A publicly funded air sports federation lends racing craft to its clubs and college teams, and buys them by tender. It needs a small radio-flown quadcopter that sends its pilot a live picture and records the heat in high definition. Borrowers crash often, and club volunteers do the repairs. Replacement motors must be obtainable from more than one supplier, so the craft must accept the common M2 patterns on 9 and 12 mm circles.

The clubs keep their present battery packs, 5.8 GHz goggles and radios. The matching receiver has a wire dipole of about 130 mm span, which must lie straight.

The maker is a light engineering and electronics firm that machines, cuts sheet, bends, moulds, prints and assembles boards, with nearby finishers and the usual component stockists. It does no carbon-fibre work, for want of dust extraction.

| Need | Target or limit |
|---|---|
| Volume | 2,000 a year |
| Take-off mass, with pack | under 250 g |
| Pack | 14.8 V (16.8 V full), 650 mAh, 80 g, XT30 plug |
| Force to mate the plug | 30 N |
| Propellers | 3 inch |
| Full thrust | at least 5 times take-off weight |
| Thrust load on each motor mounting | 3.5 N |
| Racing time on a pack | 2 minutes |
| Case compartment, propellers on, no pack | 220 x 175 x 60 mm |
| Camera angle, set by hand | level to 40 degrees up |
| Drop on a hard floor | 2 m, no bent arm |
| Keys for propeller, motor, camera and top access | three at most, besides a soldering iron |
| Weather | dry, 0 to 40 °C, dust and cut grass |
| Price without pack and radio | 260 euros |

The designer's answer:

**Room between four discs**

The 250 g limit leaves 170 g for the craft once the 80 g pack is on. The modelled parts weigh 138 g, and I allow 10 g for the leads and for the components on my own boards. That makes 228 g, or 2.24 N, at take-off. Five times that is 11.2 N, so each rotor must lift at least 2.8 N.

The propellers decide the plan. They turn at the height of the upper boards, so the body has to fit between the left and right discs. The case allows 175 mm of length, which limits a square layout to 99 mm between motors. Its discs are then 23 mm apart on the motor line. A 19 mm camera head with two 2 mm side plates fills that, with nothing left for frame posts. I put the motors 118 mm apart across and 80 mm apart fore and aft. The gap between the sides becomes 42 mm, front and rear discs clear each other by 4 mm, and the craft measures 194 by 156 mm over its propellers.

This long body also settles the boards. Speed controller, flight controller and video transmitter stand in one stack whose screws end 19 mm above the bottom plate. The camera's recorder on top would add nearly 6 mm, which makes more than the 22 mm between my plates, and would bury the transmitter, which runs warm. The recorder goes in its own bay, 34 mm ahead. Both bays use the common 20 by 20 mm M2 pattern.

**A plate that takes the crashes**

The bottom plate carries everything, and its arms take the hits. Carbon laminate would be lightest, but this shop doesn't cut it. Phenolic laminate at about 100 MPa would break with some 35 N at a motor. I choose 3 mm 7075-T6. Near the root the front arm is 8.7 mm wide and the motor is 37 mm away, so the arm yields at about 500 × (8.7 × 3²/6) / 37 = 176 N. The thrust load of 3.5 N gives only 10 MPa there. The plate is milled from both sides. A belly pocket 1.8 mm deep takes out about 3 g, and anodising finishes it. The motor slots run from the 9 mm to the 12 mm circle, so other makers' motors fit.

The top plate and the two camera plates see less load. The price aim decides for 2 mm phenolic sheet, routed flat, rather than more milled alloy. It also doesn't conduct, which suits a plate under a battery and beside two antennas. Four turned 6061 posts hold the plates apart. The camera plates need no brackets: their tabs stand in slots in both plates with 0.15 mm play a side.

**Turning at 42,800 rpm**

I estimate that a three-bladed propeller of about 2 inch pitch settles at 42,800 rpm on 14.8 V, takes 18 mN m and lifts 3.2 N. The shaft power is 0.018 × 4,482 = 81 W. Ideal flow through a 76 mm disc needs 55 W for 3.2 N, so my estimate assumes 68% efficiency, which is optimistic. The required 2.8 N needs 55%, but at the 250 g limit it becomes 3.1 N, which needs 64%.

A 5,000 rpm/V winding gives 1.9 mN m per ampere above an idle current of 0.9 A, so 18 mN m takes 10.4 A. The bought stator allows 11.4 A, or 20 mN m. A full pack brings about 10.9 A, which leaves under 5% on an estimate, so the current has to be measured before release. A coarser pitch would use up that margin and drain the pack sooner.

I buy stators, magnets, bearings, washers, clips and balancing putty, and make the rest of the motor. Base and bell cap are turned and milled from 7075. The rotor ring is mild steel, because it must carry the magnets' flux. Twelve 1 mm magnets leave an air gap of 0.18 mm round the 11 mm stator. The shaft is hardened, ground 420 stainless, pressed into the cap with 0.01 mm interference over 2.2 mm. Thrust passes from the cap through that press fit to the shaft, then through a clip and washer into the lower of two 2 x 4 x 2 mm bearings. The washer is picked for end float.

The propellers are moulded in PA6, which fills a 0.4 mm blade edge. Two M2 screws hold each one.

**Aiming the camera**

The head turns on one M2 screw through each side plate, and tightening the screws clamps it. At 100 N a screw, with friction of 0.2 at 2 mm radius, the grip is 80 mN m. A 6 g head with its weight 5 mm off the axis needs 6 mN m in a 20 g jolt. A motor or detent would add weight for nothing. A crossbar ties the plates and stops the lens about 5 degrees below level. The plates' noses reach 15 mm ahead of the axis and the lens rim at most 12.7 mm, so an upright wall meets the plates before the lens.

**Soft parts that grip by stretching**

The video antenna and battery plug sit in one TPU mount on the rear posts. The antenna leans back 45 degrees, so it stands upright when the craft races nose down. A second TPU piece under the nose holds two tubes for the receiver's dipole and serves as the front foot. At 2,000 a year I mould both, so the tools are shared over many pieces and no printer is tied up for each one. Every seat is slightly smaller than what it holds, so no glue is needed.

**Current and leads**

Four motors and the electronics take 4 × 10.4 + 0.6 = 42 A at full throttle, and about 44 A on a full pack. The speed controller is laid out for 46 A in bursts, and a 1000 µF capacitor sits across its supply. The battery pair is 18 AWG. Three leads run along each arm under tape, clear of the blades. Rubber rings, squeezed from 1.5 to 1.3 mm, keep motor vibration from the gyro on the flight controller. Nylon spacers hold the lowest board 3 mm off the metal plate.

**Building and repairing**

Motors go on first, then the tail's edging, posts and front bracket, then the stacks from the bottom up. The battery leads are soldered to the speed controller on the bench, before the capacitor gets in the way. The camera cage drops into its slots, the rear mount slides over its posts, and the top plate locks both with four M3 screws. The plug snaps in from below, and propellers come last, after the motors have been tested. A motor change means two propeller screws, four motor screws, fresh tape and three solder joints. Its leads run in under the flight controller, so the top plate and the boards above come off first.

**Against the tender**

- Volume: met in the choice of processes. Moulds and fixtures suit 2,000 a year.
- Mass: met as modelled, with 138 + 10 + 80 = 228 g, but missed with the arms that the drop needs. Arms of twice the thickness add about 4 × 560 mm² × 3 mm × 2.8 g/cm³ = 19 g, which leaves 3 g for the bumpers, the plug's stop and a fuse or tougher guard for the battery leads. Four soft bumpers of 1 cm³ alone weigh 4.8 g, so weight has to come out elsewhere.
- Pack: met in fit. It straps to the top plate and mates with the XT30. Bursts of 44 A exceed the 30 A that such plugs are usually rated for, so the plug's heating is to be tested. The flight controller reads neither current nor heat, so its program must time full throttle and ease it before the plug overheats, which has still to be added. The time is set from that test, and full thrust lasts no longer.
- Plug force of 30 N: missed. Only friction and four small soft ribs stop the plug from being pushed down, so pilots may have to support it. That puts fingers between the rear propellers as power comes on, and again when the pack is pulled off. The plug needs a firm stop both ways, fixed to the metal frame once it is in, because the soft mount would give under it. That stop has to carry 30 N some 11 mm behind the rear post, or 0.33 N m, and clear the leads and the propeller; its shape has to be worked out.
- Propellers: met, 76 mm.
- Thrust: to be tested. I estimate 12.8 N, or 5.7 times the weight at 228 g and 5.2 times at the 250 g limit.
- Mounting load: 3.5 N is met in the arm. The press fit's push-off force is to be tested.
- Two minutes: to be tested. Using 80% of the pack allows 15.6 A on average, 37% of the full-throttle current.
- Case: met without bumpers, 194 x 156 x 47 mm, and to be checked again with them.
- Camera angle: met, from level to about 45 degrees.
- Drop: missed on paper, and to be tested. The arm figure is static. At 176 N the arm bends 2.1 mm and stores 0.5 × 176 × 0.0021 = 0.18 J, but 250 g, the limit, falling 2 m brings 4.9 J. Soft bumpers alone would have to give 4.9 J / 176 N = 28 mm, and there are only 8 mm under the arms and 13 mm to spare in the case. The arms must be about twice as thick, which bears four times the force, and have soft bumpers at their ends that give at least 7 mm; their size has to be worked out, and so has the weight to save for them.
- Keys: to be tested. I count 1.3 and 2 mm hexagon keys and a 4 mm spanner for the stack's nuts, which is the limit. The stack's threaded spacers are round, so for a motor change they must turn by finger.
- Weather: to be tested. Motors and boards are unsealed against grass and dust, and their heat on a 40 °C day is unproven.
- Price: not costed. Phenolic plates, moulded soft parts and four like motors serve it, but parts and labour have to be added up against the 260 euros before release.
- Picture, recording and dipole: met in the parts chosen, with a 5.8 GHz transmitter, a 1080p recorder and tubes that hold the dipole straight, 128 mm from tip to tip.

Three more weaknesses stay open. There is no fuse, as on all such craft, so a battery lead crushed on the metal plate could start a fire. Nylon edging, 0.6 mm thick, therefore covers the plate's tail edge where the pair passes; a hard enough blow could still cut through. A fuse near the plug that carries the 44 A bursts, or a tougher guard round the pair, has to be worked out. The speed controller has only 2 A in hand at full throttle on a full pack, by my estimate; if the measured current is higher, it needs a stronger output stage or a throttle limit. The dipole also runs close to a metal plate, so radio range needs a field test; if it falls short, the bracket must hold the tubes further off.

The thicker arms, their bumpers, the plug's stop and the fuse or tougher guard aren't in the model below yet. Release waits for them, for the full-throttle timing in the flight controller's program, for the costing and for all the tests, the 2 m drop included.

design.py (build123d, millimetres) builds the pieces and their assembly, and ends with product, the parts list, where each made piece names the folder of its shop programs. Its other words: bodies: what moves as one, the first standing still; joins: how the copies of a body hold; joints: a tree, each at 0 in the pose drawn; holds_by: the pair that keeps a setting, or hand, or load; stops: copies that meet at the end of a range; cables: drawn only; order: each copy with the way it comes from, and how far; show: about six seconds of the product at work; in_place: wound, tied or threaded where it sits; yearly: how many are made in a year; spec: the ratings, loads, sizes and flows of such a product; drives: what moves each axis; tools: tool points with their payload; balances: it walks, flies, swims or balances. Part 1 of 2:

FILE: design.py
"""3-inch FPV quadcopter with an H frame and two board stacks in line. The nose points to -y, the craft's left is +x."""

import functools
import math

from build123d import *


# ---- Frame
MOTOR_X, MOTOR_Y = 59, 40
DECK = 11
BOTTOM_T, TOP_T, SIDE_T = 3, 2, 2
STANDOFF_D, STANDOFF_L, STANDOFF_TAP = 4.6, 22, 7
STANDOFF_END_D, STANDOFF_END_L, STANDOFF_TAPER, STANDOFF_LEAD = 5.6, 4.5, 1, 0.3
REAR_NECK, REAR_BEAD = 5, 1.5  # the rear standoffs carry the mount on a shoulder inside its collars
ROOF = DECK + STANDOFF_L
BELLY = DECK - BOTTOM_T
FRONT_POST, REAR_POST = (14.5, -38), (14, 37.5)
M2, M3, M2_CLEAR, M3_CLEAR = 2, 3, 2.2, 3.2
STACK_PITCH = 20
FRONT_STACK, REAR_STACK = -16, 18
PAD_RELIEF = 4.6  # clears the shaft's clip
MOTOR_CIRCLE, SECOND_CIRCLE = 9, 12  # the 9 and 12 mm motor patterns
MOTOR_TURN = 15  # each base is turned so that its leads point along the arm
BOTTOM_OUTLINE = [  # the left half, nose to tail: x, y, corner radius
    (6, -41, 2.5), (7.5, -45.5, 1.5), (13.5, -45.5, 3), (19, -40, 8), (33, -39.3, 60), (49, -40, 7), (53, -48.2, 7), (72, -48.2, 1.8),
    (67.2, -42, 5), (66.6, -31.7, 7.5), (13, -31, 4), (13, -8, 3), (14, -5.5, 3), (14, 23, 8), (21, 27.2, 10), (35, 31.6, 30), (66.6, 32.2, 7.5),
    (67.2, 42, 5), (72, 48.4, 1.8), (53, 48.4, 7), (49, 41.2, 7), (21, 40, 6), (15, 42.3, 4), (9, 40.5, 4), (6, 36.5, 4)]
BAY_HOLE, BAY_WINDOW_R, BAY_WINDOW_W, BAY_WINDOW_ARC = 6, 7.5, 3.5, 36
WAIST_WINDOW = (12, 4)  # between the stacks
BELLY_POCKET, BELLY_POCKET_Y, BELLY_POCKET_DEPTH = (15, 56, 3), -1, 1.8
EDGE_BREAK = 0.4
GUARD_T, GUARD_LIP = 0.6, 1.2  # edging that keeps the battery leads off the plate's tail edge

TOP_OUTLINE = [
    (5, -27.5, 5), (7.3, -31.5, 4), (7.3, -39.6, 1.2), (11.8, -39.6, 1), (13.2, -41.7, 1.5), (18.2, -41.7, 3.4), (18.2, -35.5, 3), (14.8, -32, 8),
    (14.3, -23.5, 3), (12, -20.5, 4), (12, -13.5, 4), (14.3, -10.5, 4), (14.3, 13.5, 4), (11.8, 16.8, 5), (11.8, 26, 22), (17.6, 35.5, 4),
    (17.6, 41, 3.3), (12.5, 41, 3), (9.5, 40.3, 3), (5.6, 45.2, 1), (3, 40.3, 3.5)]
TOP_CENTRE = 2  # middle of the top plate's hole pattern
SINK_HOLE, SINK_D = 3.4, 6.2
HEXAGONS = [(0, 0, 3.4), (0, 17.3, 3.4), (7.5, 17.3, 2.1), (3.2, 9.5, 2.1), (6.5, 2.8, 1.8)]  # x, y, radius over the corners; mirrored both ways
HEXAGON_R = 0.8  # the cutter's radius
STRAP_SLOT_X, STRAP_SLOT = 11.8, (12, 1.8)
CHEVRON_Y, CHEVRON_PITCH, CHEVRON_SPAN, CHEVRON_RISE, CHEVRON_W = 28, 4.3, 4.5, 2, 1.1

# ---- Camera cage
PIVOT_Y, PIVOT_Z = -50, 26.5
CAMERA_W = 19  # micro camera standard, M2 side threads
CAMERA_TILT, TILT_RANGE = 35, (-4.8, 292.2)  # only the crossbar stops the lens, at both ends; it is flown between 0 and about 45
TAB_L, TAB_PLAY, TAB_SHORT = 5, 0.15, 0.2
TAB_SLOT, TAB_SLOT_X = (SIDE_T + 2 * TAB_PLAY, TAB_L + 2 * TAB_PLAY), (CAMERA_W + SIDE_T) / 2
TOP_TAB, BOTTOM_TAB = 14, 8  # front edges of the tabs, aft of the pivot
TAB_RELIEF, RELIEF_INSET = 1.2, 0.25  # drilled at the tabs' roots and in their slots' corners
CAGE_TOP, CAGE_BOTTOM = ROOF - PIVOT_Z, DECK - PIVOT_Z
CAGE_STEP, CAGE_HEEL = 10.2, 15.5
SIDE_OUTLINE = [  # aft of the pivot, above it, corner radius
    (-16, -10.3, 3), (-12.7, -2.5, 6), (-12.6, 6, 11), (-2.5, 14.3, 6.5), (4.5, 9.2, 8), (CAGE_STEP, CAGE_TOP + TOP_T, 0.5), (CAGE_STEP, CAGE_TOP, 0),
    (TOP_TAB, CAGE_TOP, 0), (TOP_TAB, CAGE_TOP + TOP_T, 0.3), (TOP_TAB + TAB_L, CAGE_TOP + TOP_T, 0.3), (TOP_TAB + TAB_L, -1, 4),
    (CAGE_HEEL, -6, 6), (CAGE_HEEL, CAGE_BOTTOM, 0.5), (BOTTOM_TAB + TAB_L, CAGE_BOTTOM, 0), (BOTTOM_TAB + TAB_L, CAGE_BOTTOM - BOTTOM_T + TAB_SHORT, 0.4),
    (BOTTOM_TAB, CAGE_BOTTOM - BOTTOM_T + TAB_SHORT, 0.4), (BOTTOM_TAB, CAGE_BOTTOM, 0), (-1, CAGE_BOTTOM, 25)]
TAB_ROOTS = [(u, v) for u, v, r in SIDE_OUTLINE if not r]
GUIDE_R, GUIDE_W, GUIDE_SWEEP = 4.3, 1.2, 42
ARC_SLOTS = [(8.8, 2, 98, 72), (8.8, 2, 226, 132), *((GUIDE_R, GUIDE_W, 90 * k - GUIDE_SWEEP / 2, GUIDE_SWEEP) for k in range(4))]  # radius, width, start, sweep
CROSSBAR_AT, CROSSBAR_D, CROSSBAR_TAP = (-11.3, -8.3), 3.5, 4
HEAD_BACK, HEAD_NOSE, HEAD_TAP, HEAD_SEAM, SEAM_W = 6.5, 4.5, 3.5, 4.6, 0.3
HEAD_ROWS = [(-HEAD_BACK, CAMERA_W, CAMERA_W, 3), (-4, CAMERA_W, CAMERA_W, 3), (2.2, CAMERA_W, 16.5, 4), (HEAD_NOSE, 14, 14, 5)]  # ahead of the pivot, width, height, corner
LENS_D, LENS_REACH, LENS_RING_D, LENS_RING_L, LENS_GLASS_D, LENS_DISH = 11.6, 11.5, 12.6, 1.5, 4, 1.2
LENS_STEP_D, LENS_STEP = 5.6, 0.5
M12, LENS_BACK, GLASS_SEAT = 12, 1.5, 1  # M12 x 0.5 lens mount
SENSOR_BOARD, SENSOR, SENSOR_BACK, LIGHT_WELL = (16, 15, 1), (6, 5, 0.8), 2.5, 9

# ---- Motor 1108, heights above the arm
BASE_T, LOBE_D, RIB_D, RIB_AT, BASE_CORE_D, BASE_FILLET = 2, 3.8, 1.8, 4.1, 8, 0.8
NECK_D, NECK_FOOT_D, NECK_FOOT_H = 5.8, 6.9, 0.7
TUBE_D, TUBE_TOP, TUBE_BORE = 5, 13.2, 3.4
BEARING_D, BEARING_W, SHAFT_D = 4, 2, 2  # 672ZZ
BALLS, BALL_D, RACE_T = 7, 0.6, 0.35
BEARING_SEAT, JOURNAL_D = BEARING_D - 0.01, SHAFT_D - 0.01  # the outer rings are pressed in; the shaft slides through the inner ones
STATOR_Z, STATOR_H, STATOR_D, TEETH = 4.2, 8, 11, 9
YOKE_D, TOOTH_W, SHOE_T, SLOT_MOUTH, END_TURN = 6.2, 1.1, 0.5, 0.8, 1
GLUE = 0.02
RING_Z, RING_H, RING_D, RING_BORE = 4, 9, 14.4, 13.4
POLES, MAGNET_T, MAGNET_ARC = 12, 1, 23
NOTCH_W, NOTCH_DEPTH = 2.7, 0.6  # notches in the cap's spigot space the magnets and stop them
PUTTY_SIZE, PUTTY_ARC = 0.8, 14  # its amount and place are found on the balancing machine
CAP_Z = RING_Z + RING_H
CAP_H, CAP_RIM, CAP_SEAT_D, CAP_BORE = 3.2, 1, 10.4, 12.4
CAP_SPIGOT = CAP_Z - STATOR_Z - STATOR_H + NOTCH_DEPTH
SPIGOT_D = RING_BORE - GLUE
WINDOWS, WINDOW_R, WINDOW_W, WINDOW_ARC = 5, 5.1, 2, 30
FLANGE_D, FLANGE_T = 2.6, 0.5  # the shaft is pressed into the cap up to this flange, which stands on the upper inner ring
SHIM_D, SHIM_T = 3.1, 0.3  # picked from 0.2 to 0.4 in steps of 0.05, for an end float of 0.03 to 0.08
CAP_UNDER = TUBE_TOP + FLANGE_T - CAP_Z
SEAT_Z = CAP_Z + CAP_H
STUD_D, STUD_L, SHAFT_TAIL, SHAFT_PRESS = 1.47, 3.5, 1.5, 0.01  # 1.5 mm propeller shaft
CLIP_GROOVE, CLIP_T, GROOVE_W, CLIP_D = 1.5, 0.4, 0.45, 4  # DIN 6799
LEAD_IN = 0.15

# ---- Propeller, 3 inch, T-mount: a 1.5 mm bore and two M2 holes 5 mm apart
BLADES, HUB_H, HUB_BORE, PROP_SCREWS, HUB_DRAFT, HUB_EDGE = 3, 5, 1.5, 5, 0.6, 1.2
HUB_FLAT, HUB_CORNER, HUB_LEAD = 4.9, 3.2, 8  # a rounded triangle, with a corner just ahead of each blade
HUB_POCKET = 3.6  # depth of two cored holes underneath
BLADE_TURN = 25  # from the line of the screws to the first blade
BLADE_EDGE = 0.4  # the land at both edges, where the mould parts; finer ones don't fill
BLADE_ROWS = [  # radius; leading edge y, z; trailing edge y, z; thickness; camber
    (2.8, 2.4, 4.1, -2.6, 1.1, 2, 0.3), (4.5, 2.8, 4.2, -3.2, 0.8, 2.5, 0.3), (6, 3.3, 4.8, -3.7, -0.6, 2.2, 0.4), (7.3, 3.7, 5.3, -4.0, -2.3, 1.6, 0.5),
    (8.8, 4.0, 5.6, -4.3, -3.1, 1.4, 0.5), (11.5, 4.3, 5.2, -4.7, -2.0, 1.3, 0.4), (15, 4.6, 4.4, -5.0, -0.7, 1.2, 0.3), (20, 4.7, 3.8, -4.8, 0.2, 1.1, 0.2),
    (25, 4.5, 3.3, -4.2, 0.8, 1, 0.2), (30, 4.0, 2.9, -3.4, 1.2, 0.9, 0.1), (34, 3.5, 2.5, -2.6, 1.3, 0.8, 0.1), (36.3, 2.8, 2.2, -2.1, 1.3, 0.7, 0.1),
    (37.9, 0.8, 1.7, -1.7, 1.3, 0.7, 0)]  # 2 inch pitch
ROTORS = {  # side, end, hand (1: anticlockwise from above), angle of the screws' line
    "front left": (1, -1, -1, 146), "front right": (-1, -1, 1, -49), "rear right": (-1, 1, -1, 166), "rear left": (1, 1, 1, 115)}

# ---- Stacks
SPACER_D, SHORT_SPACER, LONG_SPACER, SPACER_DRAFT = 5, 3, 4, 0.6  # tapped M2
ORING_BORE, ORING_CORD, ORING_SET = 2, 1.5, 1.3
ESC_T, FC_T, VTX_T, RECORDER_T = 1.6, 1.2, 1, 1.6
ESC_Z = DECK + SHORT_SPACER
FC_Z = ESC_Z + ESC_T + LONG_SPACER + ORING_SET
VTX_Z = FC_Z + FC_T + ORING_SET + SHORT_SPACER
ESC_OUTLINE = [(15.5, -13.5, 2), (15.5, 13.5, 2), (6.8, 13.5, 1), (6.8, 19, 1)]
FC_OUTLINE = [(13.3, -13.3, 2.5), (13.3, 13.3, 2.5)]
VTX_OUTLINE = [(12.7, -12.7, 2.5), (12.7, -7.5, 2), (10, -5.5, 2), (10, 5.5, 2), (12.7, 7.5, 2), (12.7, 12.7, 2.5)]
PHASE_X, PHASE_YS, SOLDER_SIZE = 14.1, (2, 6, 10), (2.6, 3.2, 1.5)
BATTERY_PAD, BATTERY_JOINT_Y, CAP_HOLE, CAP_HOLE_D = (3.75, 15.2), 16, (2.5, 12.8), 0.9
HEADER_PINS, HEADER_PITCH, HEADER_Y, HEADER_HOLE = 6, 1.27, -12, 0.65  # 1.27 mm pin header
HEADER_BAR, HEADER_W, HEADER_PIN, HEADER_REACH, HEADER_TAIL, SOCKET_H = 1, 2.1, 0.4, 3, 0.3, 3.4
SH_PITCH, SH_DEPTH, SH_HEIGHT, SH_MOUTH = 1, 4.25, 2.9, 2.575  # JST SH socket; its mouth lies ahead of its footprint's origin
SH_NOSE, SH_GRIP, SH_WIRE_Z, SH_FRICTION = (3, 1.9), (2, 2.6), 1.5, 0.03  # the plug inside and outside the socket (length, height), and its friction lock
SOCKETS = {  # on the flight controller: x, y, turn, and the pins in order
    "Recorder": (0, -8.4, 0, ["+5V", "GND", "CAM_TX", "CAM_RX", "CAM_VIDEO"]),
    "Transmitter": (-3.4, 10, 180, ["+5V", "GND", "VIDEO", "VTX_DATA"]),
    "Receiver": (3.9, 10, 180, ["+4V5", "GND", "RX_DATA"])}
VTX_SHIELD, VTX_SHIELD_AT, VTX_BUTTON_AT, VTX_PAD_Y, VTX_PAD_PITCH = (12, 13, 1.5), (-1, -2), (8.2, -2.5), 11.3, 1.5
VTX_CAPACITORS = [(8.6, 2), (8.6, 4.6), (-8.6, -3), (-8.6, 0), (-8.6, 3)]
UFL_AT, UFL_BASE, UFL_D, UFL_H, UFL_PLUG = (1.5, 8.8), (3, 3, 0.35), 2, 1.25, (2.8, 2, 4)  # U.FL; the plug's width, height and reach
POST_AF, POST_L, POST_STUD, POST_TAP = 3, 4, 4, 3
RECORDER_W, RECORDER_Z = 29, DECK + SHORT_SPACER + POST_L
CARD_CAGE, CARD_X = (15, 14.5, 1.7), 6.5
USB_SHELL, USB_WALL, USB_AT = (7.4, 2.4, 5), 0.25, (-15.3, 3.8)  # micro-B
RECEIVER, RECEIVER_X, RECEIVER_PAD_PITCH, FOAM_T = (11, 17, 2.6), 1.5, 1.5, 1
CAPACITOR_D, CAPACITOR_L, CAPACITOR_AT, CAPACITOR_DROOP = 12.5, 20, (47, 19.3), 11
CAPACITOR_CRIMP, CAPACITOR_LEAD, LEG_SLEEVE = 2.6, 0.6, 1.3

# ---- Soft mounts and antennas
SOFT_DRAFT, SOFT_LEAD, SOFT_EDGE = 1, 0.4, 0.6
SHUT_OFF = 4  # the gussets under the cup lean as the mould's halves do where they shut on each other
MOUNT_Z, MOUNT_H, COLLAR_D, MOUNT_ARM_W, MOUNT_ARM_END, MOUNT_BLEND = 25.4, 6.6, 9, 5.6, (8.2, 16.6), 1.5
COLLAR_GRIP, ANTENNA_GRIP, PLUG_GRIP = 0.1, 0.3, 0.4  # each seat is so much smaller than what stretches it
CUP_AT, CUP_LEAN, CUP_D, CUP_L, CUP_FLOOR, CUP_HOLE = (52.3, 31.4), 45, 20, 12.5, 2, 6
ANTENNA_D, ANTENNA_L, ANTENNA_STEM = 17.5, 11.7, (4, 3.5)
DIMPLE_AT, DIMPLE_D, DIMPLE_FLOOR = (16, 4.3), 3.3, 9.4
FORK_Y, FORK_T, FORK_TOP, FORK_SPAN, FORK_W, FORK_SLIT, FORK_BELOW = 6.2, 2, 3, 22, 10, 1, 1.6  # pinches the capacitor's sleeved legs
PLUG_AT, PLUG_TURN, PLUG_TOP, PLUG_WALL = (-13.6, 48.4), -8, 37.2, 1.4  # the holder keeps as far from the propeller as the collar does
PLUG, PLUG_PITCH, PLUG_SHELL, PLUG_MOUTH, PLUG_ROUND = (5.2, 10.2, 11), 5, 0.6, 6, 2.2  # XT30
PLUG_FLUTES, FLUTE_D, FLUTE_DEPTH = (1.6, 3.6), 1.3, 0.5  # the plug's finger grooves; ribs in the holder snap into them
PIN_D, PIN_TAIL, SLEEVE_D, SLEEVE_L = 2, 2.7, 3.6, 7.5
BRACKET_T, BRACKET_EAR, BRACKET_ARM_W, BRACKET_ARM_END = 2.6, 8.4, 6, (9.8, -15)
BRACKET_BLOCK, BRACKET_NOTCH, BRACKET_R = (27.6, 6.4, BELLY), (6, 5.5), 2.5
BUSH_D, BUSH_L = 4, 2.4  # carries the frame screw's load through the soft ear
TUBE_Y, TUBE_Z, TUBE_START, TUBE_L, TUBE_OD, TUBE_WALL = -54.7, 4.2, 5, 62, 3.17, 0.6
TUBE_GUIDE, TUBE_GRIP, TUBE_GRIP_L = 3.25, 0.2, 4  # bracket and cap guide the tube, and grip only its end
TIP_D, TIP_L, TIP_DEPTH = 5, 17.5, 14

# ---- Leads
PHASE_D, SIGNAL_D, BATTERY_D, COAX_D, TWIST_R = 1.2, 0.8, 2.3, 1.2, 0.55
WRAP_X, WRAP_L, WRAP_T = 27, 8, 0.3
SHEATH_AT, SHEATH_L, SHEATH_T = 9, 4.5, 0.25

UP = (Align.CENTER, Align.CENTER, Align.MIN)
DOWN = (Align.CENTER, Align.CENTER, Align.MAX)


def rounding(before, corner, after, radius):
    """Start, middle and end of the arc that rounds a corner."""
    back, on = (before - corner).normalized(), (after - corner).normalized()
    half = math.radians(back.get_angle(on)) / 2
    return corner + back * (radius / math.tan(half)), corner + (back + on).normalized() * (radius / math.sin(half) - radius), corner + on * (radius / math.tan(half))


def outline(corners):
    """A face from corners (x, y, radius)."""
    points = [Vector(x, y) for x, y, _ in corners]
    arcs = [rounding(points[k - 1], points[k], points[(k + 1) % len(points)], corner[2]) for k, corner in enumerate(corners)]
    with BuildSketch() as face:
        with BuildLine():
            for k, arc in enumerate(arcs):
                Line(arcs[k - 1][2], arc[0])
                if corners[k][2]:
                    ThreePointArc(*arc)
        make_face()
    return face.sketch


def both_sides(half):
    return half + [(-x, y, r) for x, y, r in reversed(half)]


def pair(x, y):
    return [(x, y), (-x, y)]


def four(x, y):
    return pair(x, y) + pair(x, -y)


def stack_holes(centre=0):
    return [(x, y + centre) for x, y in four(STACK_PITCH / 2, STACK_PITCH / 2)]


def motor_place(side, end, z=0):
    """A motor's axis, with +x along its leads."""
    return Location((side * MOTOR_X, end * MOTOR_Y, z), (0, 0, (180 if side > 0 else 0) + side * end * MOTOR_TURN))


def arc_slot(radius, width, start, sweep):
    with BuildSketch() as slot:
        with BuildLine(mode=Mode.PRIVATE) as path:
            CenterArc((0, 0), radius, start, sweep)
        SlotArc(path.line.edge(), width)
    return slot.sketch


def turned(profile):
    """The half section (radius, z) of a round piece, as a sketch to revolve."""
    with BuildSketch(Plane.XZ) as section:
        Polygon(*profile, align=None)
    return section.sketch


def draft(height, angle=SOFT_DRAFT):
    return height * math.tan(math.radians(angle))


# ================================================================ Frame
def tab_slots(tab):
    return pair(TAB_SLOT_X, PIVOT_Y + tab + TAB_L / 2)


def slot_reliefs(tab):
    return [(x + u, y + v) for x, y in tab_slots(tab) for u, v in four(*(side / 2 - RELIEF_INSET for side in TAB_SLOT))]


def make_bottom_plate():
    shape = outline(both_sides(BOTTOM_OUTLINE))
    windows = [arc_slot(BAY_WINDOW_R, BAY_WINDOW_W, 90 * k - BAY_WINDOW_ARC / 2, BAY_WINDOW_ARC) for k in range(4)]
    with BuildPart() as plate:
        extrude(shape, amount=BOTTOM_T, dir=(0, 0, 1))
        chamfer(plate.edges().filter_by(Plane.XY), EDGE_BREAK)
        with BuildSketch():
            with Locations((0, FRONT_STACK), (0, REAR_STACK)):
                Circle(BAY_HOLE / 2)
                add(windows)
            with Locations((0, (FRONT_STACK + REAR_STACK) / 2)):
                SlotOverall(*WAIST_WINDOW)
            with Locations(*tab_slots(BOTTOM_TAB)):
                Rectangle(*TAB_SLOT)
            with Locations(*[motor_place(side, end) for side, end, *_ in ROTORS.values()]):
                with PolarLocations((MOTOR_CIRCLE + SECOND_CIRCLE) / 4, 4, 45):
                    SlotCenterToCenter((SECOND_CIRCLE - MOTOR_CIRCLE) / 2, M2_CLEAR)
        extrude(amount=BOTTOM_T, mode=Mode.SUBTRACT)
        with BuildSketch(), Locations((0, BELLY_POCKET_Y)):
            RectangleRounded(*BELLY_POCKET)
        extrude(amount=BELLY_POCKET_DEPTH, mode=Mode.SUBTRACT)
        with Locations(*slot_reliefs(BOTTOM_TAB)):
            Hole(TAB_RELIEF / 2)
        with Locations(*four(MOTOR_X, MOTOR_Y)):
            Hole(PAD_RELIEF / 2)
        with Locations(*stack_holes(FRONT_STACK), *stack_holes(REAR_STACK)):
            Hole(M2_CLEAR / 2)
        with Locations(*pair(*FRONT_POST), *pair(*REAR_POST)):
            Hole(M3_CLEAR / 2)
    return plate.part


def make_edge_guard():
    """Edging over the bottom plate's tail edge; the origin is the plate's."""
    (x0, y0, _), (x1, y1, _) = BOTTOM_OUTLINE[-4:-2]
    x, y, high = (x0 + x1) / 2, (y0 + y1) / 2, BOTTOM_T + 2 * GUARD_T
    tail = outline(both_sides([(x, y / 2, 0), (x, y, 0), *BOTTOM_OUTLINE[-3:]]))
    with BuildPart() as guard:
        extrude(Pos(0, GUARD_T, -GUARD_T) * tail, amount=high, dir=(0, 0, 1))
        extrude(Pos(0, -GUARD_LIP, -GUARD_T) * tail, amount=high, dir=(0, 0, 1), mode=Mode.SUBTRACT)
        extrude(tail, amount=BOTTOM_T, dir=(0, 0, 1), mode=Mode.SUBTRACT)
    return guard.part


def hexagon(radius):
    return outline([(radius * math.sin(k * math.pi / 3), radius * math.cos(k * math.pi / 3), HEXAGON_R) for k in range(6)])


def make_top_plate():
    shape = outline(both_sides(TOP_OUTLINE))
    hexagons = [(hexagon(r), sorted({(a, b + TOP_CENTRE) for a, b in four(x, y)})) for x, y, r in HEXAGONS]
    with BuildPart() as plate:
        with BuildSketch():
            add(shape)
            for window, places in hexagons:
                with Locations(*places):
                    add(window, mode=Mode.SUBTRACT)
            with Locations(*pair(STRAP_SLOT_X, TOP_CENTRE)):
                SlotOverall(*STRAP_SLOT, rotation=90, mode=Mode.SUBTRACT)
            with Locations(*tab_slots(TOP_TAB)):
                Rectangle(*TAB_SLOT, mode=Mode.SUBTRACT)
            with Locations(*[(0, CHEVRON_Y + k * CHEVRON_PITCH) for k in range(3)]):
                for x, y in pair(CHEVRON_SPAN, -CHEVRON_RISE):
                    SlotCenterPoint((x / 2, y / 2), (x, y), CHEVRON_W, mode=Mode.SUBTRACT)
        extrude(amount=TOP_T)
        with Locations(*slot_reliefs(TOP_TAB)):
            Hole(TAB_RELIEF / 2)
        with Locations(*pair(*FRONT_POST), *pair(*REAR_POST)):
            Hole(M3_CLEAR / 2)
        with Locations(*[(x, y, TOP_T) for x, y in stack_holes(TOP_CENTRE)]):
            CounterSinkHole(SINK_HOLE / 2, SINK_D / 2, counter_sink_angle=90)
    return plate.part


def make_camera_plate():
    shape, slots = outline(SIDE_OUTLINE), [arc_slot(*slot) for slot in ARC_SLOTS]
    with BuildPart() as plate:
        with BuildSketch():
            add(shape)
            add(slots, mode=Mode.SUBTRACT)
        extrude(amount=SIDE_T)
        with Locations((0, 0), CROSSBAR_AT):
            Hole(M2_CLEAR / 2)
        with Locations(*TAB_ROOTS):
            Hole(TAB_RELIEF / 2)
    return plate.part


def tapped_post(side, thread, depth, pitch):
    """A round post from its side (diameter, z), with a blind thread in each end, drilled three pitches deeper."""
    length = side[-1][1]
    section = turned([(0, 0), *((d / 2, z) for d, z in side), (0, length)])
    with BuildPart() as post:
        revolve(section, Axis.Z)
        for face in (Plane.XY, Plane((0, 0, length), z_dir=(0, 0, -1))):
            with Locations(face):
                Cylinder(thread / 2, depth, align=UP, mode=Mode.SUBTRACT)
                Cylinder((thread - pitch) / 2, depth + 3 * pitch, align=UP, mode=Mode.SUBTRACT)
    return post.part


def standoff_side(neck=0):
    """Thick ends and a waist; with a neck, the upper end is a short bead under it."""
    thick, thin, lead = STANDOFF_END_D, STANDOFF_D, STANDOFF_LEAD
    foot = [(thick - 2 * lead, 0), (thick, lead), (thick, STANDOFF_END_L), (thin, STANDOFF_END_L + STANDOFF_TAPER)]
    if not neck:
        return foot + [(d, STANDOFF_L - z) for d, z in reversed(foot)]
    shoulder = STANDOFF_L - neck
    return foot + [(thin, shoulder - REAR_BEAD - STANDOFF_TAPER), (thick, shoulder - REAR_BEAD), (thick, shoulder), (thin, shoulder), (thin, STANDOFF_L - lead), (thin - 2 * lead, STANDOFF_L)]


def crossbar_side():
    end = [(CROSSBAR_D - 2 * LEAD_IN, 0), (CROSSBAR_D, LEAD_IN)]
    return end + [(d, CAMERA_W - z) for d, z in reversed(end)]


def make_standoff():
    return tapped_post(standoff_side(), M3, STANDOFF_TAP, 0.5)


def make_rear_standoff():
    return tapped_post(standoff_side(REAR_NECK), M3, STANDOFF_TAP, 0.5)


def make_crossbar():
    return tapped_post(crossbar_side(), M2, CROSSBAR_TAP, 0.4)


def spacer(length, bore=M2):
    with BuildPart() as sleeve:
        Cone(SPACER_D / 2, SPACER_D / 2 - draft(length, SPACER_DRAFT), length, align=UP)
        chamfer(sleeve.edges().group_by(Axis.Z)[-1], LEAD_IN)
        Hole(bore / 2)
    return sleeve.part


def make_short_spacer():
    return spacer(SHORT_SPACER)


def make_long_spacer():
    return spacer(LONG_SPACER)


# ================================================================ Motor
def base_outline():
    with BuildSketch() as star:
        Circle(BASE_CORE_D / 2)
        with PolarLocations(MOTOR_CIRCLE / 2, 4, 45):
            Circle(LOBE_D / 2)
        with PolarLocations(RIB_AT, 4):
            Circle(RIB_D / 2)
        offset(amount=BASE_FILLET)
        offset(amount=-BASE_FILLET)
    return star.sketch


def make_motor_base():
    star = base_outline()
    with BuildPart() as base:
        extrude(star, amount=BASE_T)
        with Locations((0, 0, BASE_T)):
            Cone(NECK_FOOT_D / 2, NECK_D / 2, NECK_FOOT_H, align=UP)
        Cylinder(NECK_D / 2, STATOR_Z, align=UP)
        Cylinder(TUBE_D / 2, TUBE_TOP, align=UP)
        chamfer(base.edges().group_by(Axis.Z)[-1], LEAD_IN)
        Hole(TUBE_BORE / 2)
        with Locations((0, 0, 0), (0, 0, TUBE_TOP - BEARING_W)):
            Cylinder(BEARING_SEAT / 2, BEARING_W, align=UP, mode=Mode.SUBTRACT)
        chamfer([e for e in base.edges().filter_by(GeomType.CIRCLE) if abs(e.radius - BEARING_SEAT / 2) < 0.01 and not 0.1 < e.center().Z < TUBE_TOP - 0.1], LEAD_IN)
        with PolarLocations(MOTOR_CIRCLE / 2, 4, 45):
            Cylinder(M2 / 2, BASE_T, align=UP, mode=Mode.SUBTRACT)
    return base.part


def make_bell_cap():
    spigot = SPIGOT_D / 2
    section = turned([(0, CAP_UNDER), (CAP_BORE / 2, CAP_UNDER), (CAP_BORE / 2, -CAP_SPIGOT), (spigot - LEAD_IN, -CAP_SPIGOT), (spigot, LEAD_IN - CAP_SPIGOT),
                      (spigot, 0), (RING_D / 2, 0), (RING_D / 2, CAP_RIM), (CAP_SEAT_D / 2, CAP_H), (0, CAP_H)])
    window = arc_slot(WINDOW_R, WINDOW_W, -WINDOW_ARC / 2, WINDOW_ARC)
    with BuildPart() as cap:
        revolve(section, Axis.Z)
        with BuildSketch():
            with PolarLocations(0, WINDOWS, 90):
                add(window)
        extrude(amount=CAP_H, mode=Mode.SUBTRACT)
        with Locations((0, 0, -CAP_SPIGOT)), PolarLocations(CAP_BORE / 2, POLES):
            Box(RING_D - CAP_BORE, NOTCH_W, NOTCH_DEPTH, align=UP, mode=Mode.SUBTRACT)
        Hole(SHAFT_D / 2)
        with Locations((0, 0, CAP_UNDER)):
            Cone(SHAFT_D / 2 + LEAD_IN, SHAFT_D / 2, LEAD_IN, align=UP, mode=Mode.SUBTRACT)
        with Locations(*pair(PROP_SCREWS / 2, 0)):
            Hole(M2 / 2)
    return cap.part


def make_rotor_ring():
    with BuildPart() as ring:
        Cylinder(RING_D / 2, RING_H, align=UP)
        Hole(RING_BORE / 2)
        chamfer(ring.edges().group_by(Axis.Z)[-1].sort_by(SortBy.RADIUS)[0], LEAD_IN)
    return ring.part


def make_motor_shaft():
    r, tight, groove, tip, under = JOURNAL_D / 2, (SHAFT_D + SHAFT_PRESS) / 2, -SHIM_T - GROOVE_W, SEAT_Z + STUD_L, CAP_Z + CAP_UNDER
    section = turned([(0, -SHAFT_TAIL), (r - LEAD_IN, -SHAFT_TAIL), (r, LEAD_IN - SHAFT_TAIL), (r, groove), (CLIP_GROOVE / 2, groove), (CLIP_GROOVE / 2, -SHIM_T),
                      (r, -SHIM_T), (r, TUBE_TOP), (FLANGE_D / 2, TUBE_TOP), (FLANGE_D / 2, under), (tight, under), (tight, SEAT_Z - LEAD_IN),
                      (tight - LEAD_IN, SEAT_Z), (STUD_D / 2, SEAT_Z), (STUD_D / 2, tip - LEAD_IN), (STUD_D / 2 - LEAD_IN, tip), (0, tip)])
    with BuildPart() as shaft:
        revolve(section, Axis.Z)
    return shaft.part


def make_stator_core():
    with BuildPart() as core:
        with BuildSketch():
            Circle(STATOR_D / 2)
            Circle(STATOR_D / 2 - SHOE_T, mode=Mode.SUBTRACT)
            with PolarLocations(STATOR_D / 2, TEETH, 180 / TEETH):
                Rectangle(4 * SHOE_T, SLOT_MOUTH, mode=Mode.SUBTRACT)
            with PolarLocations((STATOR_D - SHOE_T) / 4, TEETH):
                Rectangle((STATOR_D - SHOE_T) / 2, TOOTH_W)
            Circle(YOKE_D / 2)
            Circle(TUBE_D / 2 + GLUE, mode=Mode.SUBTRACT)
        extrude(amount=STATOR_H)
    return core.part


def make_stator_winding():
    inner, outer = YOKE_D / 2 + 0.1, STATOR_D / 2 - SHOE_T - 0.3
    with BuildPart() as coil:
        for radius in (inner, outer):
            with BuildSketch(Plane.YZ.offset(radius)), Locations((0, STATOR_H / 2)):
                RectangleRounded(2 * radius * math.tan(math.pi / TEETH) - 0.2, STATOR_H + 2 * END_TURN, END_TURN * 0.9)
        loft()
        Box(STATOR_D, TOOTH_W, STATOR_H, align=UP, mode=Mode.SUBTRACT)
    with BuildPart() as winding:
        with PolarLocations(0, TEETH):
            add(coil.part)
        with BuildSketch(Plane.XY.offset(-END_TURN - 0.1)):  # the links between the coils of a phase
            Circle(outer - 0.4)
            Circle(inner + 0.3, mode=Mode.SUBTRACT)
        extrude(amount=END_TURN / 2)
    return winding.part


def make_magnet():
    outer = RING_BORE / 2 - GLUE
    section = turned([(outer - MAGNET_T, 0), (outer, 0), (outer, STATOR_H), (outer - MAGNET_T, STATOR_H)])
    with BuildPart() as magnet:
        revolve(section, Axis.Z, MAGNET_ARC)
    return magnet.part


def make_balancing_putty():
    """In the corner under the cap."""
    section = turned([(CAP_BORE / 2, 0), (CAP_BORE / 2 - PUTTY_SIZE, 0), (CAP_BORE / 2, -PUTTY_SIZE)])
    with BuildPart() as dab:
        revolve(section, Axis.Z, PUTTY_ARC)
    return dab.part


def washer(outside, bore, thickness):
    with BuildPart() as ring:
        Cylinder(outside / 2, thickness, align=UP)
        Hole(bore / 2)
    return ring.part


def make_bearing_outer():
    with BuildPart() as ring:
        Cylinder(BEARING_D / 2, BEARING_W, align=UP)
        Hole(BEARING_D / 2 - RACE_T)
        with Locations((0, 0, BEARING_W / 2)):
            Torus((BEARING_D + SHAFT_D) / 4, BALL_D / 2 + 0.01, mode=Mode.SUBTRACT)
        for z in (0.1, BEARING_W - 0.25):  # shields
            with BuildSketch(Plane.XY.offset(z)):
                Circle(BEARING_D / 2 - RACE_T)
                Circle(SHAFT_D / 2 + RACE_T + 0.05, mode=Mode.SUBTRACT)
            extrude(amount=0.15)
    return ring.part


def make_bearing_inner():
    with BuildPart() as ring:
        Cylinder(SHAFT_D / 2 + RACE_T, BEARING_W, align=UP)
        with Locations((0, 0, BEARING_W / 2)), PolarLocations((BEARING_D + SHAFT_D) / 4, BALLS, 10):
            Sphere(BALL_D / 2)
        Hole(SHAFT_D / 2)
    return ring.part


def make_shaft_washer():
    return washer(SHIM_D, SHAFT_D + 0.05, SHIM_T)


def make_e_clip():
    with BuildPart() as clip:
        with BuildSketch():
            Circle(CLIP_D / 2)
            Circle(CLIP_GROOVE / 2, mode=Mode.SUBTRACT)
            Rectangle(CLIP_D, 0.85 * CLIP_GROOVE, align=(Align.MIN, Align.CENTER), mode=Mode.SUBTRACT)
        extrude(amount=CLIP_T)
    return clip.part


# ================================================================ Propellers
def camber_point(station, along, hand, skin=0):
    """A point of a blade's section, from the leading edge (0) to the trailing edge (1); skin: 1 on its back, -1 on its face."""
    x, front_y, front_z, rear_y, rear_z, thick, camber = station
    belly = 4 * along * (1 - along)
    swell = 2.6 * abs(along) ** 0.5 * (1 - along)  # a round nose, thickest at a third of the chord, and a fine tail
    slope = (rear_z - front_z + 4 * camber * (1 - 2 * along)) / (rear_y - front_y)
    upright = (BLADE_EDGE + (thick - BLADE_EDGE) * swell) * math.hypot(1, slope)
    return Vector(x, hand * (front_y + (rear_y - front_y) * along), front_z + (rear_z - front_z) * along + camber * belly + skin * upright / 2)


def blade_section(station, hand):
    steps = [k / 6 for k in range(7)]
    back, face = ([camber_point(station, s * (0.2 + 0.8 * s), hand, skin) for s in steps] for skin in (1, -1))
    return Wire([Edge.make_spline(back, parameters=steps), Edge.make_line(back[-1], face[-1]), Edge.make_spline(face[::-1], parameters=steps), Edge.make_line(face[0], back[0])])


def hub_outline(hand):
    turns = [math.radians(hand * (BLADE_TURN + HUB_LEAD) + 360 * k / BLADES) for k in range(BLADES)]
    return outline([(2 * HUB_FLAT * math.cos(turn), 2 * HUB_FLAT * math.sin(turn), HUB_CORNER) for turn in turns])


@functools.cache
def propeller_moulding(hand):
    blade = Solid.make_loft([blade_section(station, hand) for station in BLADE_ROWS])
    plan = hub_outline(hand)
    with BuildPart() as propeller:
        extrude(plan, amount=HUB_H, dir=(0, 0, 1), taper=HUB_DRAFT)
        fillet(propeller.edges().group_by(Axis.Z)[-1], HUB_EDGE)
        with PolarLocations(0, BLADES, hand * BLADE_TURN):
            add(blade)
        for start, depth in ((0, HUB_H), (90, HUB_POCKET)):
            with PolarLocations(PROP_SCREWS / 2, 2, start):
                Cone(M2_CLEAR / 2 + draft(depth, HUB_DRAFT), M2_CLEAR / 2, depth, align=UP, mode=Mode.SUBTRACT)
    return propeller.part


def propeller(hand):
    with BuildPart() as drilled:
        add(propeller_moulding(hand))
        Hole(HUB_BORE / 2)
    return drilled.part


def make_propeller_ccw():
    return propeller(1)


def make_propeller_cw():
    return propeller(-1)


# ================================================================ Soft mounts and antennas
def plug_outline(grow=0):
    """XT30 in plan: square at the plus end, round at the other."""
    x, y = PLUG[0] / 2 + grow, PLUG[1] / 2 + grow
    return outline(both_sides([(x, -y, 0.3), (x, y, PLUG_ROUND + grow)]))


def flute_places():
    """The axes of the grooves across the plug's flat sides."""
    return [Location((x, -PLUG_ROUND / 2, z), (90, 0, 0)) for z in PLUG_FLUTES for x, _ in pair(PLUG[0] / 2 + FLUTE_D / 2 - FLUTE_DEPTH, 0)]


def cup_place():
    return Location((0, CUP_AT[0] - REAR_POST[1], CUP_AT[1] - MOUNT_Z), (-CUP_LEAN, 0, 0))


def holder_place(z=0):
    return Location((PLUG_AT[0], PLUG_AT[1] - REAR_POST[1], z), (0, 0, PLUG_TURN))


def mount_plan():
    """Arms, collars and plug holder at their top, blended into each other."""
    with BuildSketch() as plan:
        for (x0, y0), (x1, y1) in zip(pair(REAR_POST[0] + 1, 0), pair(*MOUNT_ARM_END)):
            SlotCenterPoint(((x0 + x1) / 2, (y0 + y1) / 2), (x1, y1), MOUNT_ARM_W)
        with Locations(*pair(REAR_POST[0], 0)):
            Circle(COLLAR_D / 2)
        with Locations(holder_place()):
            RectangleRounded(PLUG[0] + 2 * PLUG_WALL, PLUG[1] + 2 * PLUG_WALL, PLUG_WALL)
        offset(amount=MOUNT_BLEND)
        offset(amount=-MOUNT_BLEND)
    return plan.sketch


def over_arms():
    """The room above the mount's arms, widening upward."""
    plan = mount_plan()
    with BuildPart() as room:
        extrude(Pos(0, 0, MOUNT_H) * plan, amount=CUP_D / 2, dir=(0, 0, 1), taper=-SHUT_OFF)
    return room.part


def cup_seat():
    """The half section of the antenna's room in the cup, with the hole for its stem."""
    r, mouth = (ANTENNA_D - ANTENNA_GRIP) / 2, CUP_L - SOFT_LEAD
    taper = draft(mouth - CUP_FLOOR, SOFT_DRAFT / 2)
    return turned([(0, 0), (CUP_HOLE / 2, 0), (CUP_HOLE / 2 + draft(CUP_FLOOR), CUP_FLOOR), (r - taper / 2, CUP_FLOOR), (r + taper / 2, mouth), (r + SOFT_LEAD, CUP_L), (0, CUP_L)])


def collar_seat():
    """The half section of a collar's bore: free round the standoff's bead, tight on its neck."""
    top, free, tight = ROOF - MOUNT_Z, STANDOFF_END_D / 2 + 0.05, (STANDOFF_D - COLLAR_GRIP) / 2
    shoulder = top - REAR_NECK
    return turned([(0, 0), (free + SOFT_LEAD, 0), (free, SOFT_LEAD), (free, shoulder), (tight, shoulder), (tight, top), (0, top)])


def make_rear_mount():
    """Antenna cup and plug holder; the origin lies between the rear standoffs, on its underside."""
    plan, flare, pocket, legs = mount_plan(), over_arms(), plug_outline(-PLUG_GRIP / 2), CAPACITOR_AT[1] - MOUNT_Z
    holder, foot = holder_place(PLUG_TOP - PLUG[2] - MOUNT_Z), legs - LEG_SLEEVE / 2 - FORK_BELOW
    fork = outline(both_sides([(FORK_W / 2, foot, 1), (FORK_W / 2 + 1, 0, 1.5), (FORK_SPAN / 2, 0, 0), (FORK_SPAN / 2, FORK_TOP, 0)]))
    slit = outline(both_sides([(FORK_SLIT / 2 + 2 * SOFT_LEAD, foot - 0.1, 0), (FORK_SLIT / 2, foot + 1, 0), (FORK_SLIT / 2, legs + LEG_SLEEVE / 2, 0.4)]))
    with BuildPart() as cup:
        Cylinder(CUP_D / 2, CUP_L, align=UP)
        fillet(cup.edges().group_by(Axis.Z)[-1], SOFT_EDGE)
    with BuildPart() as cup_room:
        revolve(cup_seat(), Axis.Z)
    with BuildPart() as collar_room:
        revolve(collar_seat(), Axis.Z)
    with BuildPart() as plug_room:
        extrude(pocket, amount=PLUG[2], both=True)
        with Locations(*flute_places()):
            Cylinder(FLUTE_D / 2, PLUG[1] / 2, mode=Mode.SUBTRACT)
        with BuildSketch(Plane.XY.offset(-holder.position.Z)):
            add(plug_outline(SOFT_LEAD - PLUG_GRIP / 2))
        extrude(amount=2 * SOFT_LEAD, taper=30)
    with BuildPart() as mount:
        extrude(Pos(0, 0, MOUNT_H) * plan, amount=MOUNT_H, dir=(0, 0, -1), taper=SOFT_DRAFT)
        with BuildSketch(Plane.XY.offset(MOUNT_H)), Locations(*pair(REAR_POST[0], 0)):
            Circle(COLLAR_D / 2)
        extrude(amount=ROOF - MOUNT_Z - MOUNT_H, taper=3 * SOFT_DRAFT)
        with BuildSketch(Plane.XY.offset(MOUNT_H)):  # a gusset on each arm, under the cup's floor
            with Locations((0, cup_place().position.Y)):
                Ellipse(CUP_D / 2 - 0.2, (CUP_D / 2 - 0.2) * math.cos(math.radians(CUP_LEAN)))
        gussets = extrude(amount=CUP_D / 2, mode=Mode.PRIVATE) & flare
        add(split(gussets, Plane(cup_place()), Keep.BOTTOM, mode=Mode.PRIVATE))
        with Locations(cup_place()):
            add(cup.part)
            add(cup_room.part, mode=Mode.SUBTRACT)
        split(bisect_by=Plane.XY)
        with BuildSketch(Plane.XZ.offset(-FORK_Y)):
            add(fork)
            with Locations(*pair(CAP_HOLE[0], 0)):
                add(slit, mode=Mode.SUBTRACT)
        extrude(amount=FORK_T / 2, both=True)
        with Locations(*pair(REAR_POST[0], 0)):
            add(collar_room.part, mode=Mode.SUBTRACT)
        with Locations(holder):
            add(plug_room.part, mode=Mode.SUBTRACT)
        with Locations(Plane((DIMPLE_FLOOR, *DIMPLE_AT), z_dir=(1, 0, 0))):
            Cylinder(DIMPLE_D / 2, MOUNT_ARM_W, align=UP, mode=Mode.SUBTRACT)
    return mount.part


def tube_seat(depth):
    """The half section of a seat for an antenna tube, from its floor at z = 0 up to its mouth."""
    tight, guide = (TUBE_OD - TUBE_GRIP) / 2, TUBE_GUIDE / 2
    return turned([(0, 0), (tight, 0), (tight, TUBE_GRIP_L), (guide, TUBE_GRIP_L + SOFT_EDGE), (guide, depth - SOFT_LEAD), (guide + SOFT_LEAD, depth), (0, depth)])


def make_antenna_bracket():
    """The origin lies between the front standoffs, on the face that meets the bottom plate."""
    y, z, parting = TUBE_Y - FRONT_POST[1], TUBE_Z - BELLY, -BRACKET_T / 2
    half, deep, notch, lean = BRACKET_BLOCK[0] / 2, BRACKET_BLOCK[1] / 2, BRACKET_NOTCH[0] / 2, draft(BELLY + parting)
    side = outline([(y + deep, 0, 0), (y - deep - parting, 0, 0), (y - deep, parting, 0), (y - deep + lean, -BELLY, BRACKET_R), (y + deep - lean, -BELLY, BRACKET_R), (y + deep, parting, 0)])
    front = outline(both_sides([(notch, BRACKET_NOTCH[1] - BELLY, BRACKET_R), (notch + lean, -BELLY, BRACKET_R - SOFT_EDGE), (half - lean, -BELLY, SOFT_EDGE), (half, parting, 0), (half, 0, SOFT_EDGE)]))
    with BuildPart() as seat:
        revolve(tube_seat(half - TUBE_START), Axis.Z)
        Cylinder(TUBE_OD / 2 - TUBE_WALL, TUBE_START, align=DOWN)
    with BuildPart() as bracket:
        extrude(Plane.YZ * side, amount=BRACKET_BLOCK[0], both=True)
        extrude(Plane.XZ.offset(-y) * front, amount=BRACKET_BLOCK[1], both=True, mode=Mode.INTERSECT)
        with BuildSketch():
            for (x0, y0), (x1, y1) in zip(pair(FRONT_POST[0], 0), pair(*BRACKET_ARM_END)):
                SlotCenterPoint(((x0 + x1) / 2, (y0 + y1) / 2), (x1, y1), BRACKET_ARM_W)
            with Locations(*pair(FRONT_POST[0], 0)):
                Circle(BRACKET_EAR / 2)
            offset(amount=2 * MOUNT_BLEND)
            offset(amount=-2 * MOUNT_BLEND)
        extrude(amount=-BRACKET_T)
        with Locations(*pair(FRONT_POST[0], 0)):
            Hole((BUSH_D - COLLAR_GRIP) / 2)
        with Locations(*[Plane((way * TUBE_START, y, z), z_dir=(way, 0, 0)) for way in (1, -1)]):
            add(seat.part, mode=Mode.SUBTRACT)
    return bracket.part


def make_ear_bush():
    return washer(BUSH_D, M3_CLEAR, BUSH_L)


def make_antenna_tube():
    return washer(TUBE_OD, TUBE_OD - 2 * TUBE_WALL, TUBE_L)


def make_tube_cap():
    bore = Plane((0, 0, TIP_DEPTH), x_dir=(1, 0, 0), z_dir=(0, 0, -1)) * tube_seat(TIP_DEPTH)
    with BuildPart() as cap:
        Cylinder(TIP_D / 2, TIP_L - TIP_D / 2, align=UP)
        with Locations((0, 0, TIP_L - TIP_D / 2)):
            Sphere(TIP_D / 2, arc_size1=0, align=UP)
        revolve(bore, Axis.Z, mode=Mode.SUBTRACT)
    return cap.part


def make_video_antenna():
    with BuildPart() as antenna:
        Cylinder(ANTENNA_D / 2, ANTENNA_L, align=UP)
        fillet(antenna.edges().filter_by(GeomType.CIRCLE), 0.8)
        Cylinder(ANTENNA_STEM[0] / 2, ANTENNA_STEM[1], align=DOWN)
    return antenna.part


# ================================================================ Boards
def board(half, thickness, holes=()):
    shape = outline(both_sides(half))
    with BuildPart() as bare:
        extrude(shape, amount=thickness)
        with Locations(*stack_holes()):
            Hole(M2_CLEAR / 2)
        for x, y, diameter in holes:
            with Locations((x, y)):
                Hole(diameter / 2)
    return bare.part


def row(count, pitch):
    return [(k - (count - 1) / 2) * pitch for k in range(count)]


def header_holes():
    return [(x, HEADER_Y, HEADER_HOLE) for x in row(HEADER_PINS, HEADER_PITCH)]


def make_speed_controller():
    return board(ESC_OUTLINE, ESC_T, header_holes() + [(x, y, CAP_HOLE_D) for x, y in pair(*CAP_HOLE)])


def make_flight_controller():
    return board(FC_OUTLINE, FC_T, header_holes())


def make_video_transmitter():
    return board(VTX_OUTLINE, VTX_T)


def make_stack_header():
    with BuildPart() as header:
        Box(HEADER_PINS * HEADER_PITCH, HEADER_W, HEADER_BAR, align=UP)
        with Locations(*[(x, 0, -ESC_T - HEADER_TAIL) for x in row(HEADER_PINS, HEADER_PITCH)]):
            Cylinder(HEADER_PIN / 2, ESC_T + HEADER_TAIL + HEADER_BAR + HEADER_REACH, align=UP)
    return header.part


def make_stack_socket():
    """Its pins end flush with the board, under the recorder's plug."""
    with BuildPart() as socket:
        Box(HEADER_PINS * HEADER_PITCH + 0.4, HEADER_W, SOCKET_H, align=DOWN)
        with Locations(*[(x, 0) for x in row(HEADER_PINS, HEADER_PITCH)]):
            Cylinder(HEADER_PIN / 2, FC_T, align=UP)
            with Locations((0, 0, -SOCKET_H)):
                Cylinder(HEADER_PIN / 2, HEADER_REACH, align=UP, mode=Mode.SUBTRACT)
    return socket.part


def plug_nose(ways, tight=0):
    """The part of a JST SH plug that enters its socket, seen from behind; two ribs along its top key it."""
    with BuildSketch(Plane.XZ.offset(SH_MOUTH)) as section:
        with Locations((0, SH_WIRE_Z)):
            Rectangle((ways + 1) * SH_PITCH + tight, SH_NOSE[1] + tight)
            with Locations(*pair((ways + 1) * SH_PITCH / 2, SH_NOSE[1] / 4)):
                Rectangle(0.4, SH_NOSE[1] / 2)
    return section.sketch

def lead_socket(ways):
    nose = plug_nose(ways)
    with BuildPart() as socket:
        with Locations((0, SH_DEPTH / 2 - SH_MOUTH)):
            Box((ways + 2) * SH_PITCH, SH_DEPTH, SH_HEIGHT, align=UP)
        extrude(nose, amount=-SH_NOSE[0], mode=Mode.SUBTRACT)
    return socket.part


def lead_plug(ways):
    nose = plug_nose(ways, SH_FRICTION)
    with BuildPart() as plug:
        with Locations((0, -SH_MOUTH - SH_GRIP[0] / 2, SH_WIRE_Z)):
            Box((ways + 2) * SH_PITCH, *SH_GRIP)
        extrude(nose, amount=-SH_NOSE[0])
    return plug.part


def make_transmitter_shield():
    return block(VTX_SHIELD, 0.5)


def make_antenna_socket():
    with BuildPart() as socket:
        Box(*UFL_BASE, align=UP)
        Cylinder(UFL_D / 2, UFL_H, align=UP)
    return socket.part


def make_antenna_plug():
    width, height, reach = UFL_PLUG
    with BuildPart() as plug:
        with Locations((0, 0, UFL_BASE[2])):
            Cylinder(width / 2, height, align=UP)
            with Locations((0, reach / 2, height)):
                Box(COAX_D + 0.4, reach, COAX_D + 0.2, align=DOWN)
        Cylinder(UFL_D / 2, UFL_H, align=UP, mode=Mode.SUBTRACT)
    return plug.part


def make_solder_joint():
    with BuildPart() as bead:
        Box(*SOLDER_SIZE, align=UP)
        fillet(bead.edges().filter_by(Plane.XY, reverse=True) + bead.edges().group_by(Axis.Z)[-1], 1.2)
    return bead.part


def make_recorder_board():
    return board([(RECORDER_W / 2, -RECORDER_W / 2, 2), (RECORDER_W / 2, RECORDER_W / 2, 2)], RECORDER_T)


def block(size, radius):
    with BuildPart() as body:
        Box(*size, align=UP)
        fillet(body.edges().filter_by(Axis.Z), radius)
    return body.part


def make_card_cage():
    with BuildPart() as cage:
        Box(*CARD_CAGE, align=UP)
        with Locations((CARD_CAGE[0] / 2, 0, 0.4)):
            Box(2, 11.4, 1, align=UP, mode=Mode.SUBTRACT)  # the mouth takes a microSD card
    return cage.part


def make_recorder_usb():
    with BuildPart() as shell:
        with BuildSketch(Plane.YZ) as mouth:
            Rectangle(*USB_SHELL[:2], align=(Align.CENTER, Align.MAX))
            chamfer(mouth.vertices().group_by(Axis.Y)[0], 0.9)
        extrude(amount=USB_SHELL[2])
        with BuildSketch(Plane.YZ):
            offset(mouth.sketch_local, -USB_WALL)
            with Locations((0, -0.9)):
                Rectangle(5, 0.6, mode=Mode.SUBTRACT)  # the tongue
        extrude(amount=3.5, mode=Mode.SUBTRACT)
    return shell.part


def make_recorder_button():
    with BuildPart() as button:
        Box(2.4, 4.4, 1.9, align=DOWN)
        with Locations((1.4, 0, -0.95)):
            Box(0.8, 1.8, 0.9)
    return button.part


def make_recorder_processor():
    return block((11, 11, 1.2), 0.3)


def make_recorder_chip():
    return block((4, 4, 1), 0.2)


def make_recorder_choke():
    return block((3.4, 3.4, 1.8), 0.8)


def make_recorder_capacitor():
    return block((1.3, 2, 1.2), 0.15)


def make_recorder_socket():
    return block((9, 3, 1.6), 0.3)


def make_receiver():
    with BuildPart() as sleeved:
        Box(*RECEIVER, align=UP)
        fillet(sleeved.edges().filter_by(Axis.Y), 0.8)
    return sleeved.part


def make_foam_tape():
    return block((RECEIVER[0] - 3, CARD_CAGE[1] - 1, FOAM_T), 0.5)


def make_recorder_post():
    with BuildPart() as post:
        with BuildSketch():
            RegularPolygon(POST_AF / 2, 6, major_radius=False)
        extrude(amount=POST_L)
        Cylinder(M2 / 2, POST_L + POST_STUD, align=UP)
        Cylinder(M2 / 2, POST_TAP, align=UP, mode=Mode.SUBTRACT)
    return post.part


def make_capacitor():
    """The origin lies between the leads' ends, under the speed controller. The legs are sleeved from the board to the can."""
    y, z = CAPACITOR_AT[0] - REAR_STACK - CAP_HOLE[1], CAPACITOR_AT[1] - ESC_Z
    with BuildPart() as capacitor:
        can = Location((0, y, z), (-90 - CAPACITOR_DROOP, 0, 0))
        with Locations(can):
            Cylinder(CAPACITOR_D / 2, CAPACITOR_L, align=UP)
        fillet(capacitor.edges().filter_by(GeomType.CIRCLE), 0.7)
        with Locations(can * Pos(0, 0, CAPACITOR_CRIMP)):
            Torus(CAPACITOR_D / 2 + 0.5, 1, mode=Mode.SUBTRACT)
        with Locations(can * Pos(0, 0, CAPACITOR_L)):  # the can's bare end, inside its sleeve
            Cylinder(CAPACITOR_D / 2 - 1.6, 0.2, align=DOWN, mode=Mode.SUBTRACT)
        for x, _ in pair(*CAP_HOLE):
            with BuildLine():
                FilletPolyline((x, 0, ESC_T), (x, 0, z), (x, y + 1, z), radius=1.5)
            with BuildSketch(Plane.XY.offset(ESC_T)), Locations((x, 0)):
                Circle(LEG_SLEEVE / 2)
            sweep()
            with Locations((x, 0, ESC_T)):
                Cylinder(CAPACITOR_LEAD / 2, ESC_T + 0.5, align=DOWN)
    return capacitor.part


def make_plug_housing():
    shape, mouth = plug_outline(), plug_outline(-PLUG_SHELL)
    with BuildPart() as housing:
        extrude(shape, amount=PLUG[2], dir=(0, 0, 1))
        with BuildSketch(Plane.XY.offset(PLUG[2])):
            add(mouth)
        extrude(amount=-PLUG_MOUTH, mode=Mode.SUBTRACT)
        with Locations(*flute_places()):
            Cylinder(FLUTE_D / 2, 2 * PLUG[1], mode=Mode.SUBTRACT)
        with GridLocations(0, PLUG_PITCH, 1, 2):
            Hole(PIN_D / 2)
    return housing.part


def make_plug_contact():
    with BuildPart() as pin:
        with Locations((0, 0, -PIN_TAIL)):
            Cylinder(PIN_D / 2, PIN_TAIL + PLUG[2] - 1, align=UP)
        fillet(pin.edges().group_by(Axis.Z)[-1], 0.6)
    return pin.part


def make_plug_sleeve():
    with BuildPart() as sleeve:
        Cylinder(SLEEVE_D / 2, SLEEVE_L, align=DOWN)
        Hole(PIN_D / 2)
        with Locations((0, 0, -PIN_TAIL)):
            Cylinder(BATTERY_D / 2 + 0.1, SLEEVE_L, align=DOWN, mode=Mode.SUBTRACT)
    return sleeve.part


# ================================================================ Camera head: the origin is the pivot, the lens looks along -y
def make_camera_housing():
    with BuildPart() as housing:
        for ahead, *size in HEAD_ROWS:
            with BuildSketch(Plane.XZ.offset(ahead)):
                RectangleRounded(*size)
        loft(ruled=True)
        fillet(housing.edges().group_by(Axis.Y)[-1], 0.8)
        with BuildSketch(Plane.XZ.offset(-HEAD_SEAM)):  # the seam of the back cover
            Rectangle(CAMERA_W + 1, CAMERA_W + 1)
            RectangleRounded(CAMERA_W - 2 * SEAM_W, CAMERA_W - 2 * SEAM_W, HEAD_ROWS[0][3] - SEAM_W, mode=Mode.SUBTRACT)
        extrude(amount=SEAM_W, mode=Mode.SUBTRACT)
        for side in (1, -1):
            with Locations(Plane((side * CAMERA_W / 2, 0, 0), z_dir=(-side, 0, 0))):
                Cylinder(M2 / 2, HEAD_TAP, align=UP, mode=Mode.SUBTRACT)
        with Locations(Plane.XZ.offset(LENS_BACK)):
            Cylinder(M12 / 2, HEAD_NOSE, align=UP, mode=Mode.SUBTRACT)
            Cylinder(LIGHT_WELL / 2, LENS_BACK + SENSOR_BACK, align=DOWN, mode=Mode.SUBTRACT)
        with Locations(Plane.XZ.offset(-SENSOR_BACK)):
            Box(*SENSOR_BOARD[:2], HEAD_BACK - SENSOR_BACK - 1, align=DOWN, mode=Mode.SUBTRACT)
    return housing.part


def make_sensor_board():
    with BuildPart() as carrier:
        Box(*SENSOR_BOARD, align=DOWN)
        Box(*SENSOR, align=UP)
    return carrier.part


def make_camera_lens():
    r, ring, dish = LENS_D / 2, HEAD_NOSE + LENS_RING_L, LENS_REACH - LENS_DISH
    section = turned([(0, LENS_BACK), (M12 / 2, LENS_BACK), (M12 / 2, HEAD_NOSE), (LENS_RING_D / 2, HEAD_NOSE), (LENS_RING_D / 2, ring), (r, ring), (r, LENS_REACH - 0.4), (r - 0.4, LENS_REACH),
                      (r - 1.2, LENS_REACH), (LENS_STEP_D / 2, dish + LENS_STEP), (LENS_STEP_D / 2, dish), (LENS_GLASS_D / 2, dish), (LENS_GLASS_D / 2, dish - GLASS_SEAT), (0, dish - GLASS_SEAT)])
    with BuildPart() as lens:
        revolve(section, Axis.Z)
        with Locations((0, 0, HEAD_NOSE)), PolarLocations(LENS_RING_D / 2, 30):  # the lock ring's knurl
            Box(0.6, 0.6, LENS_RING_L, align=UP, mode=Mode.SUBTRACT)
    return lens.part


def make_lens_glass():
    r = LENS_GLASS_D / 2 - GLUE
    with BuildPart() as glass:
        with BuildSketch(Plane.XZ):
            with BuildLine():
                Polyline((0, 0.5), (0, -GLASS_SEAT), (r, -GLASS_SEAT), (r, 0))
                RadiusArc((r, 0), (0, 0.5), -4.2)
            make_face()
        revolve(axis=Axis.Z)
    return glass.part
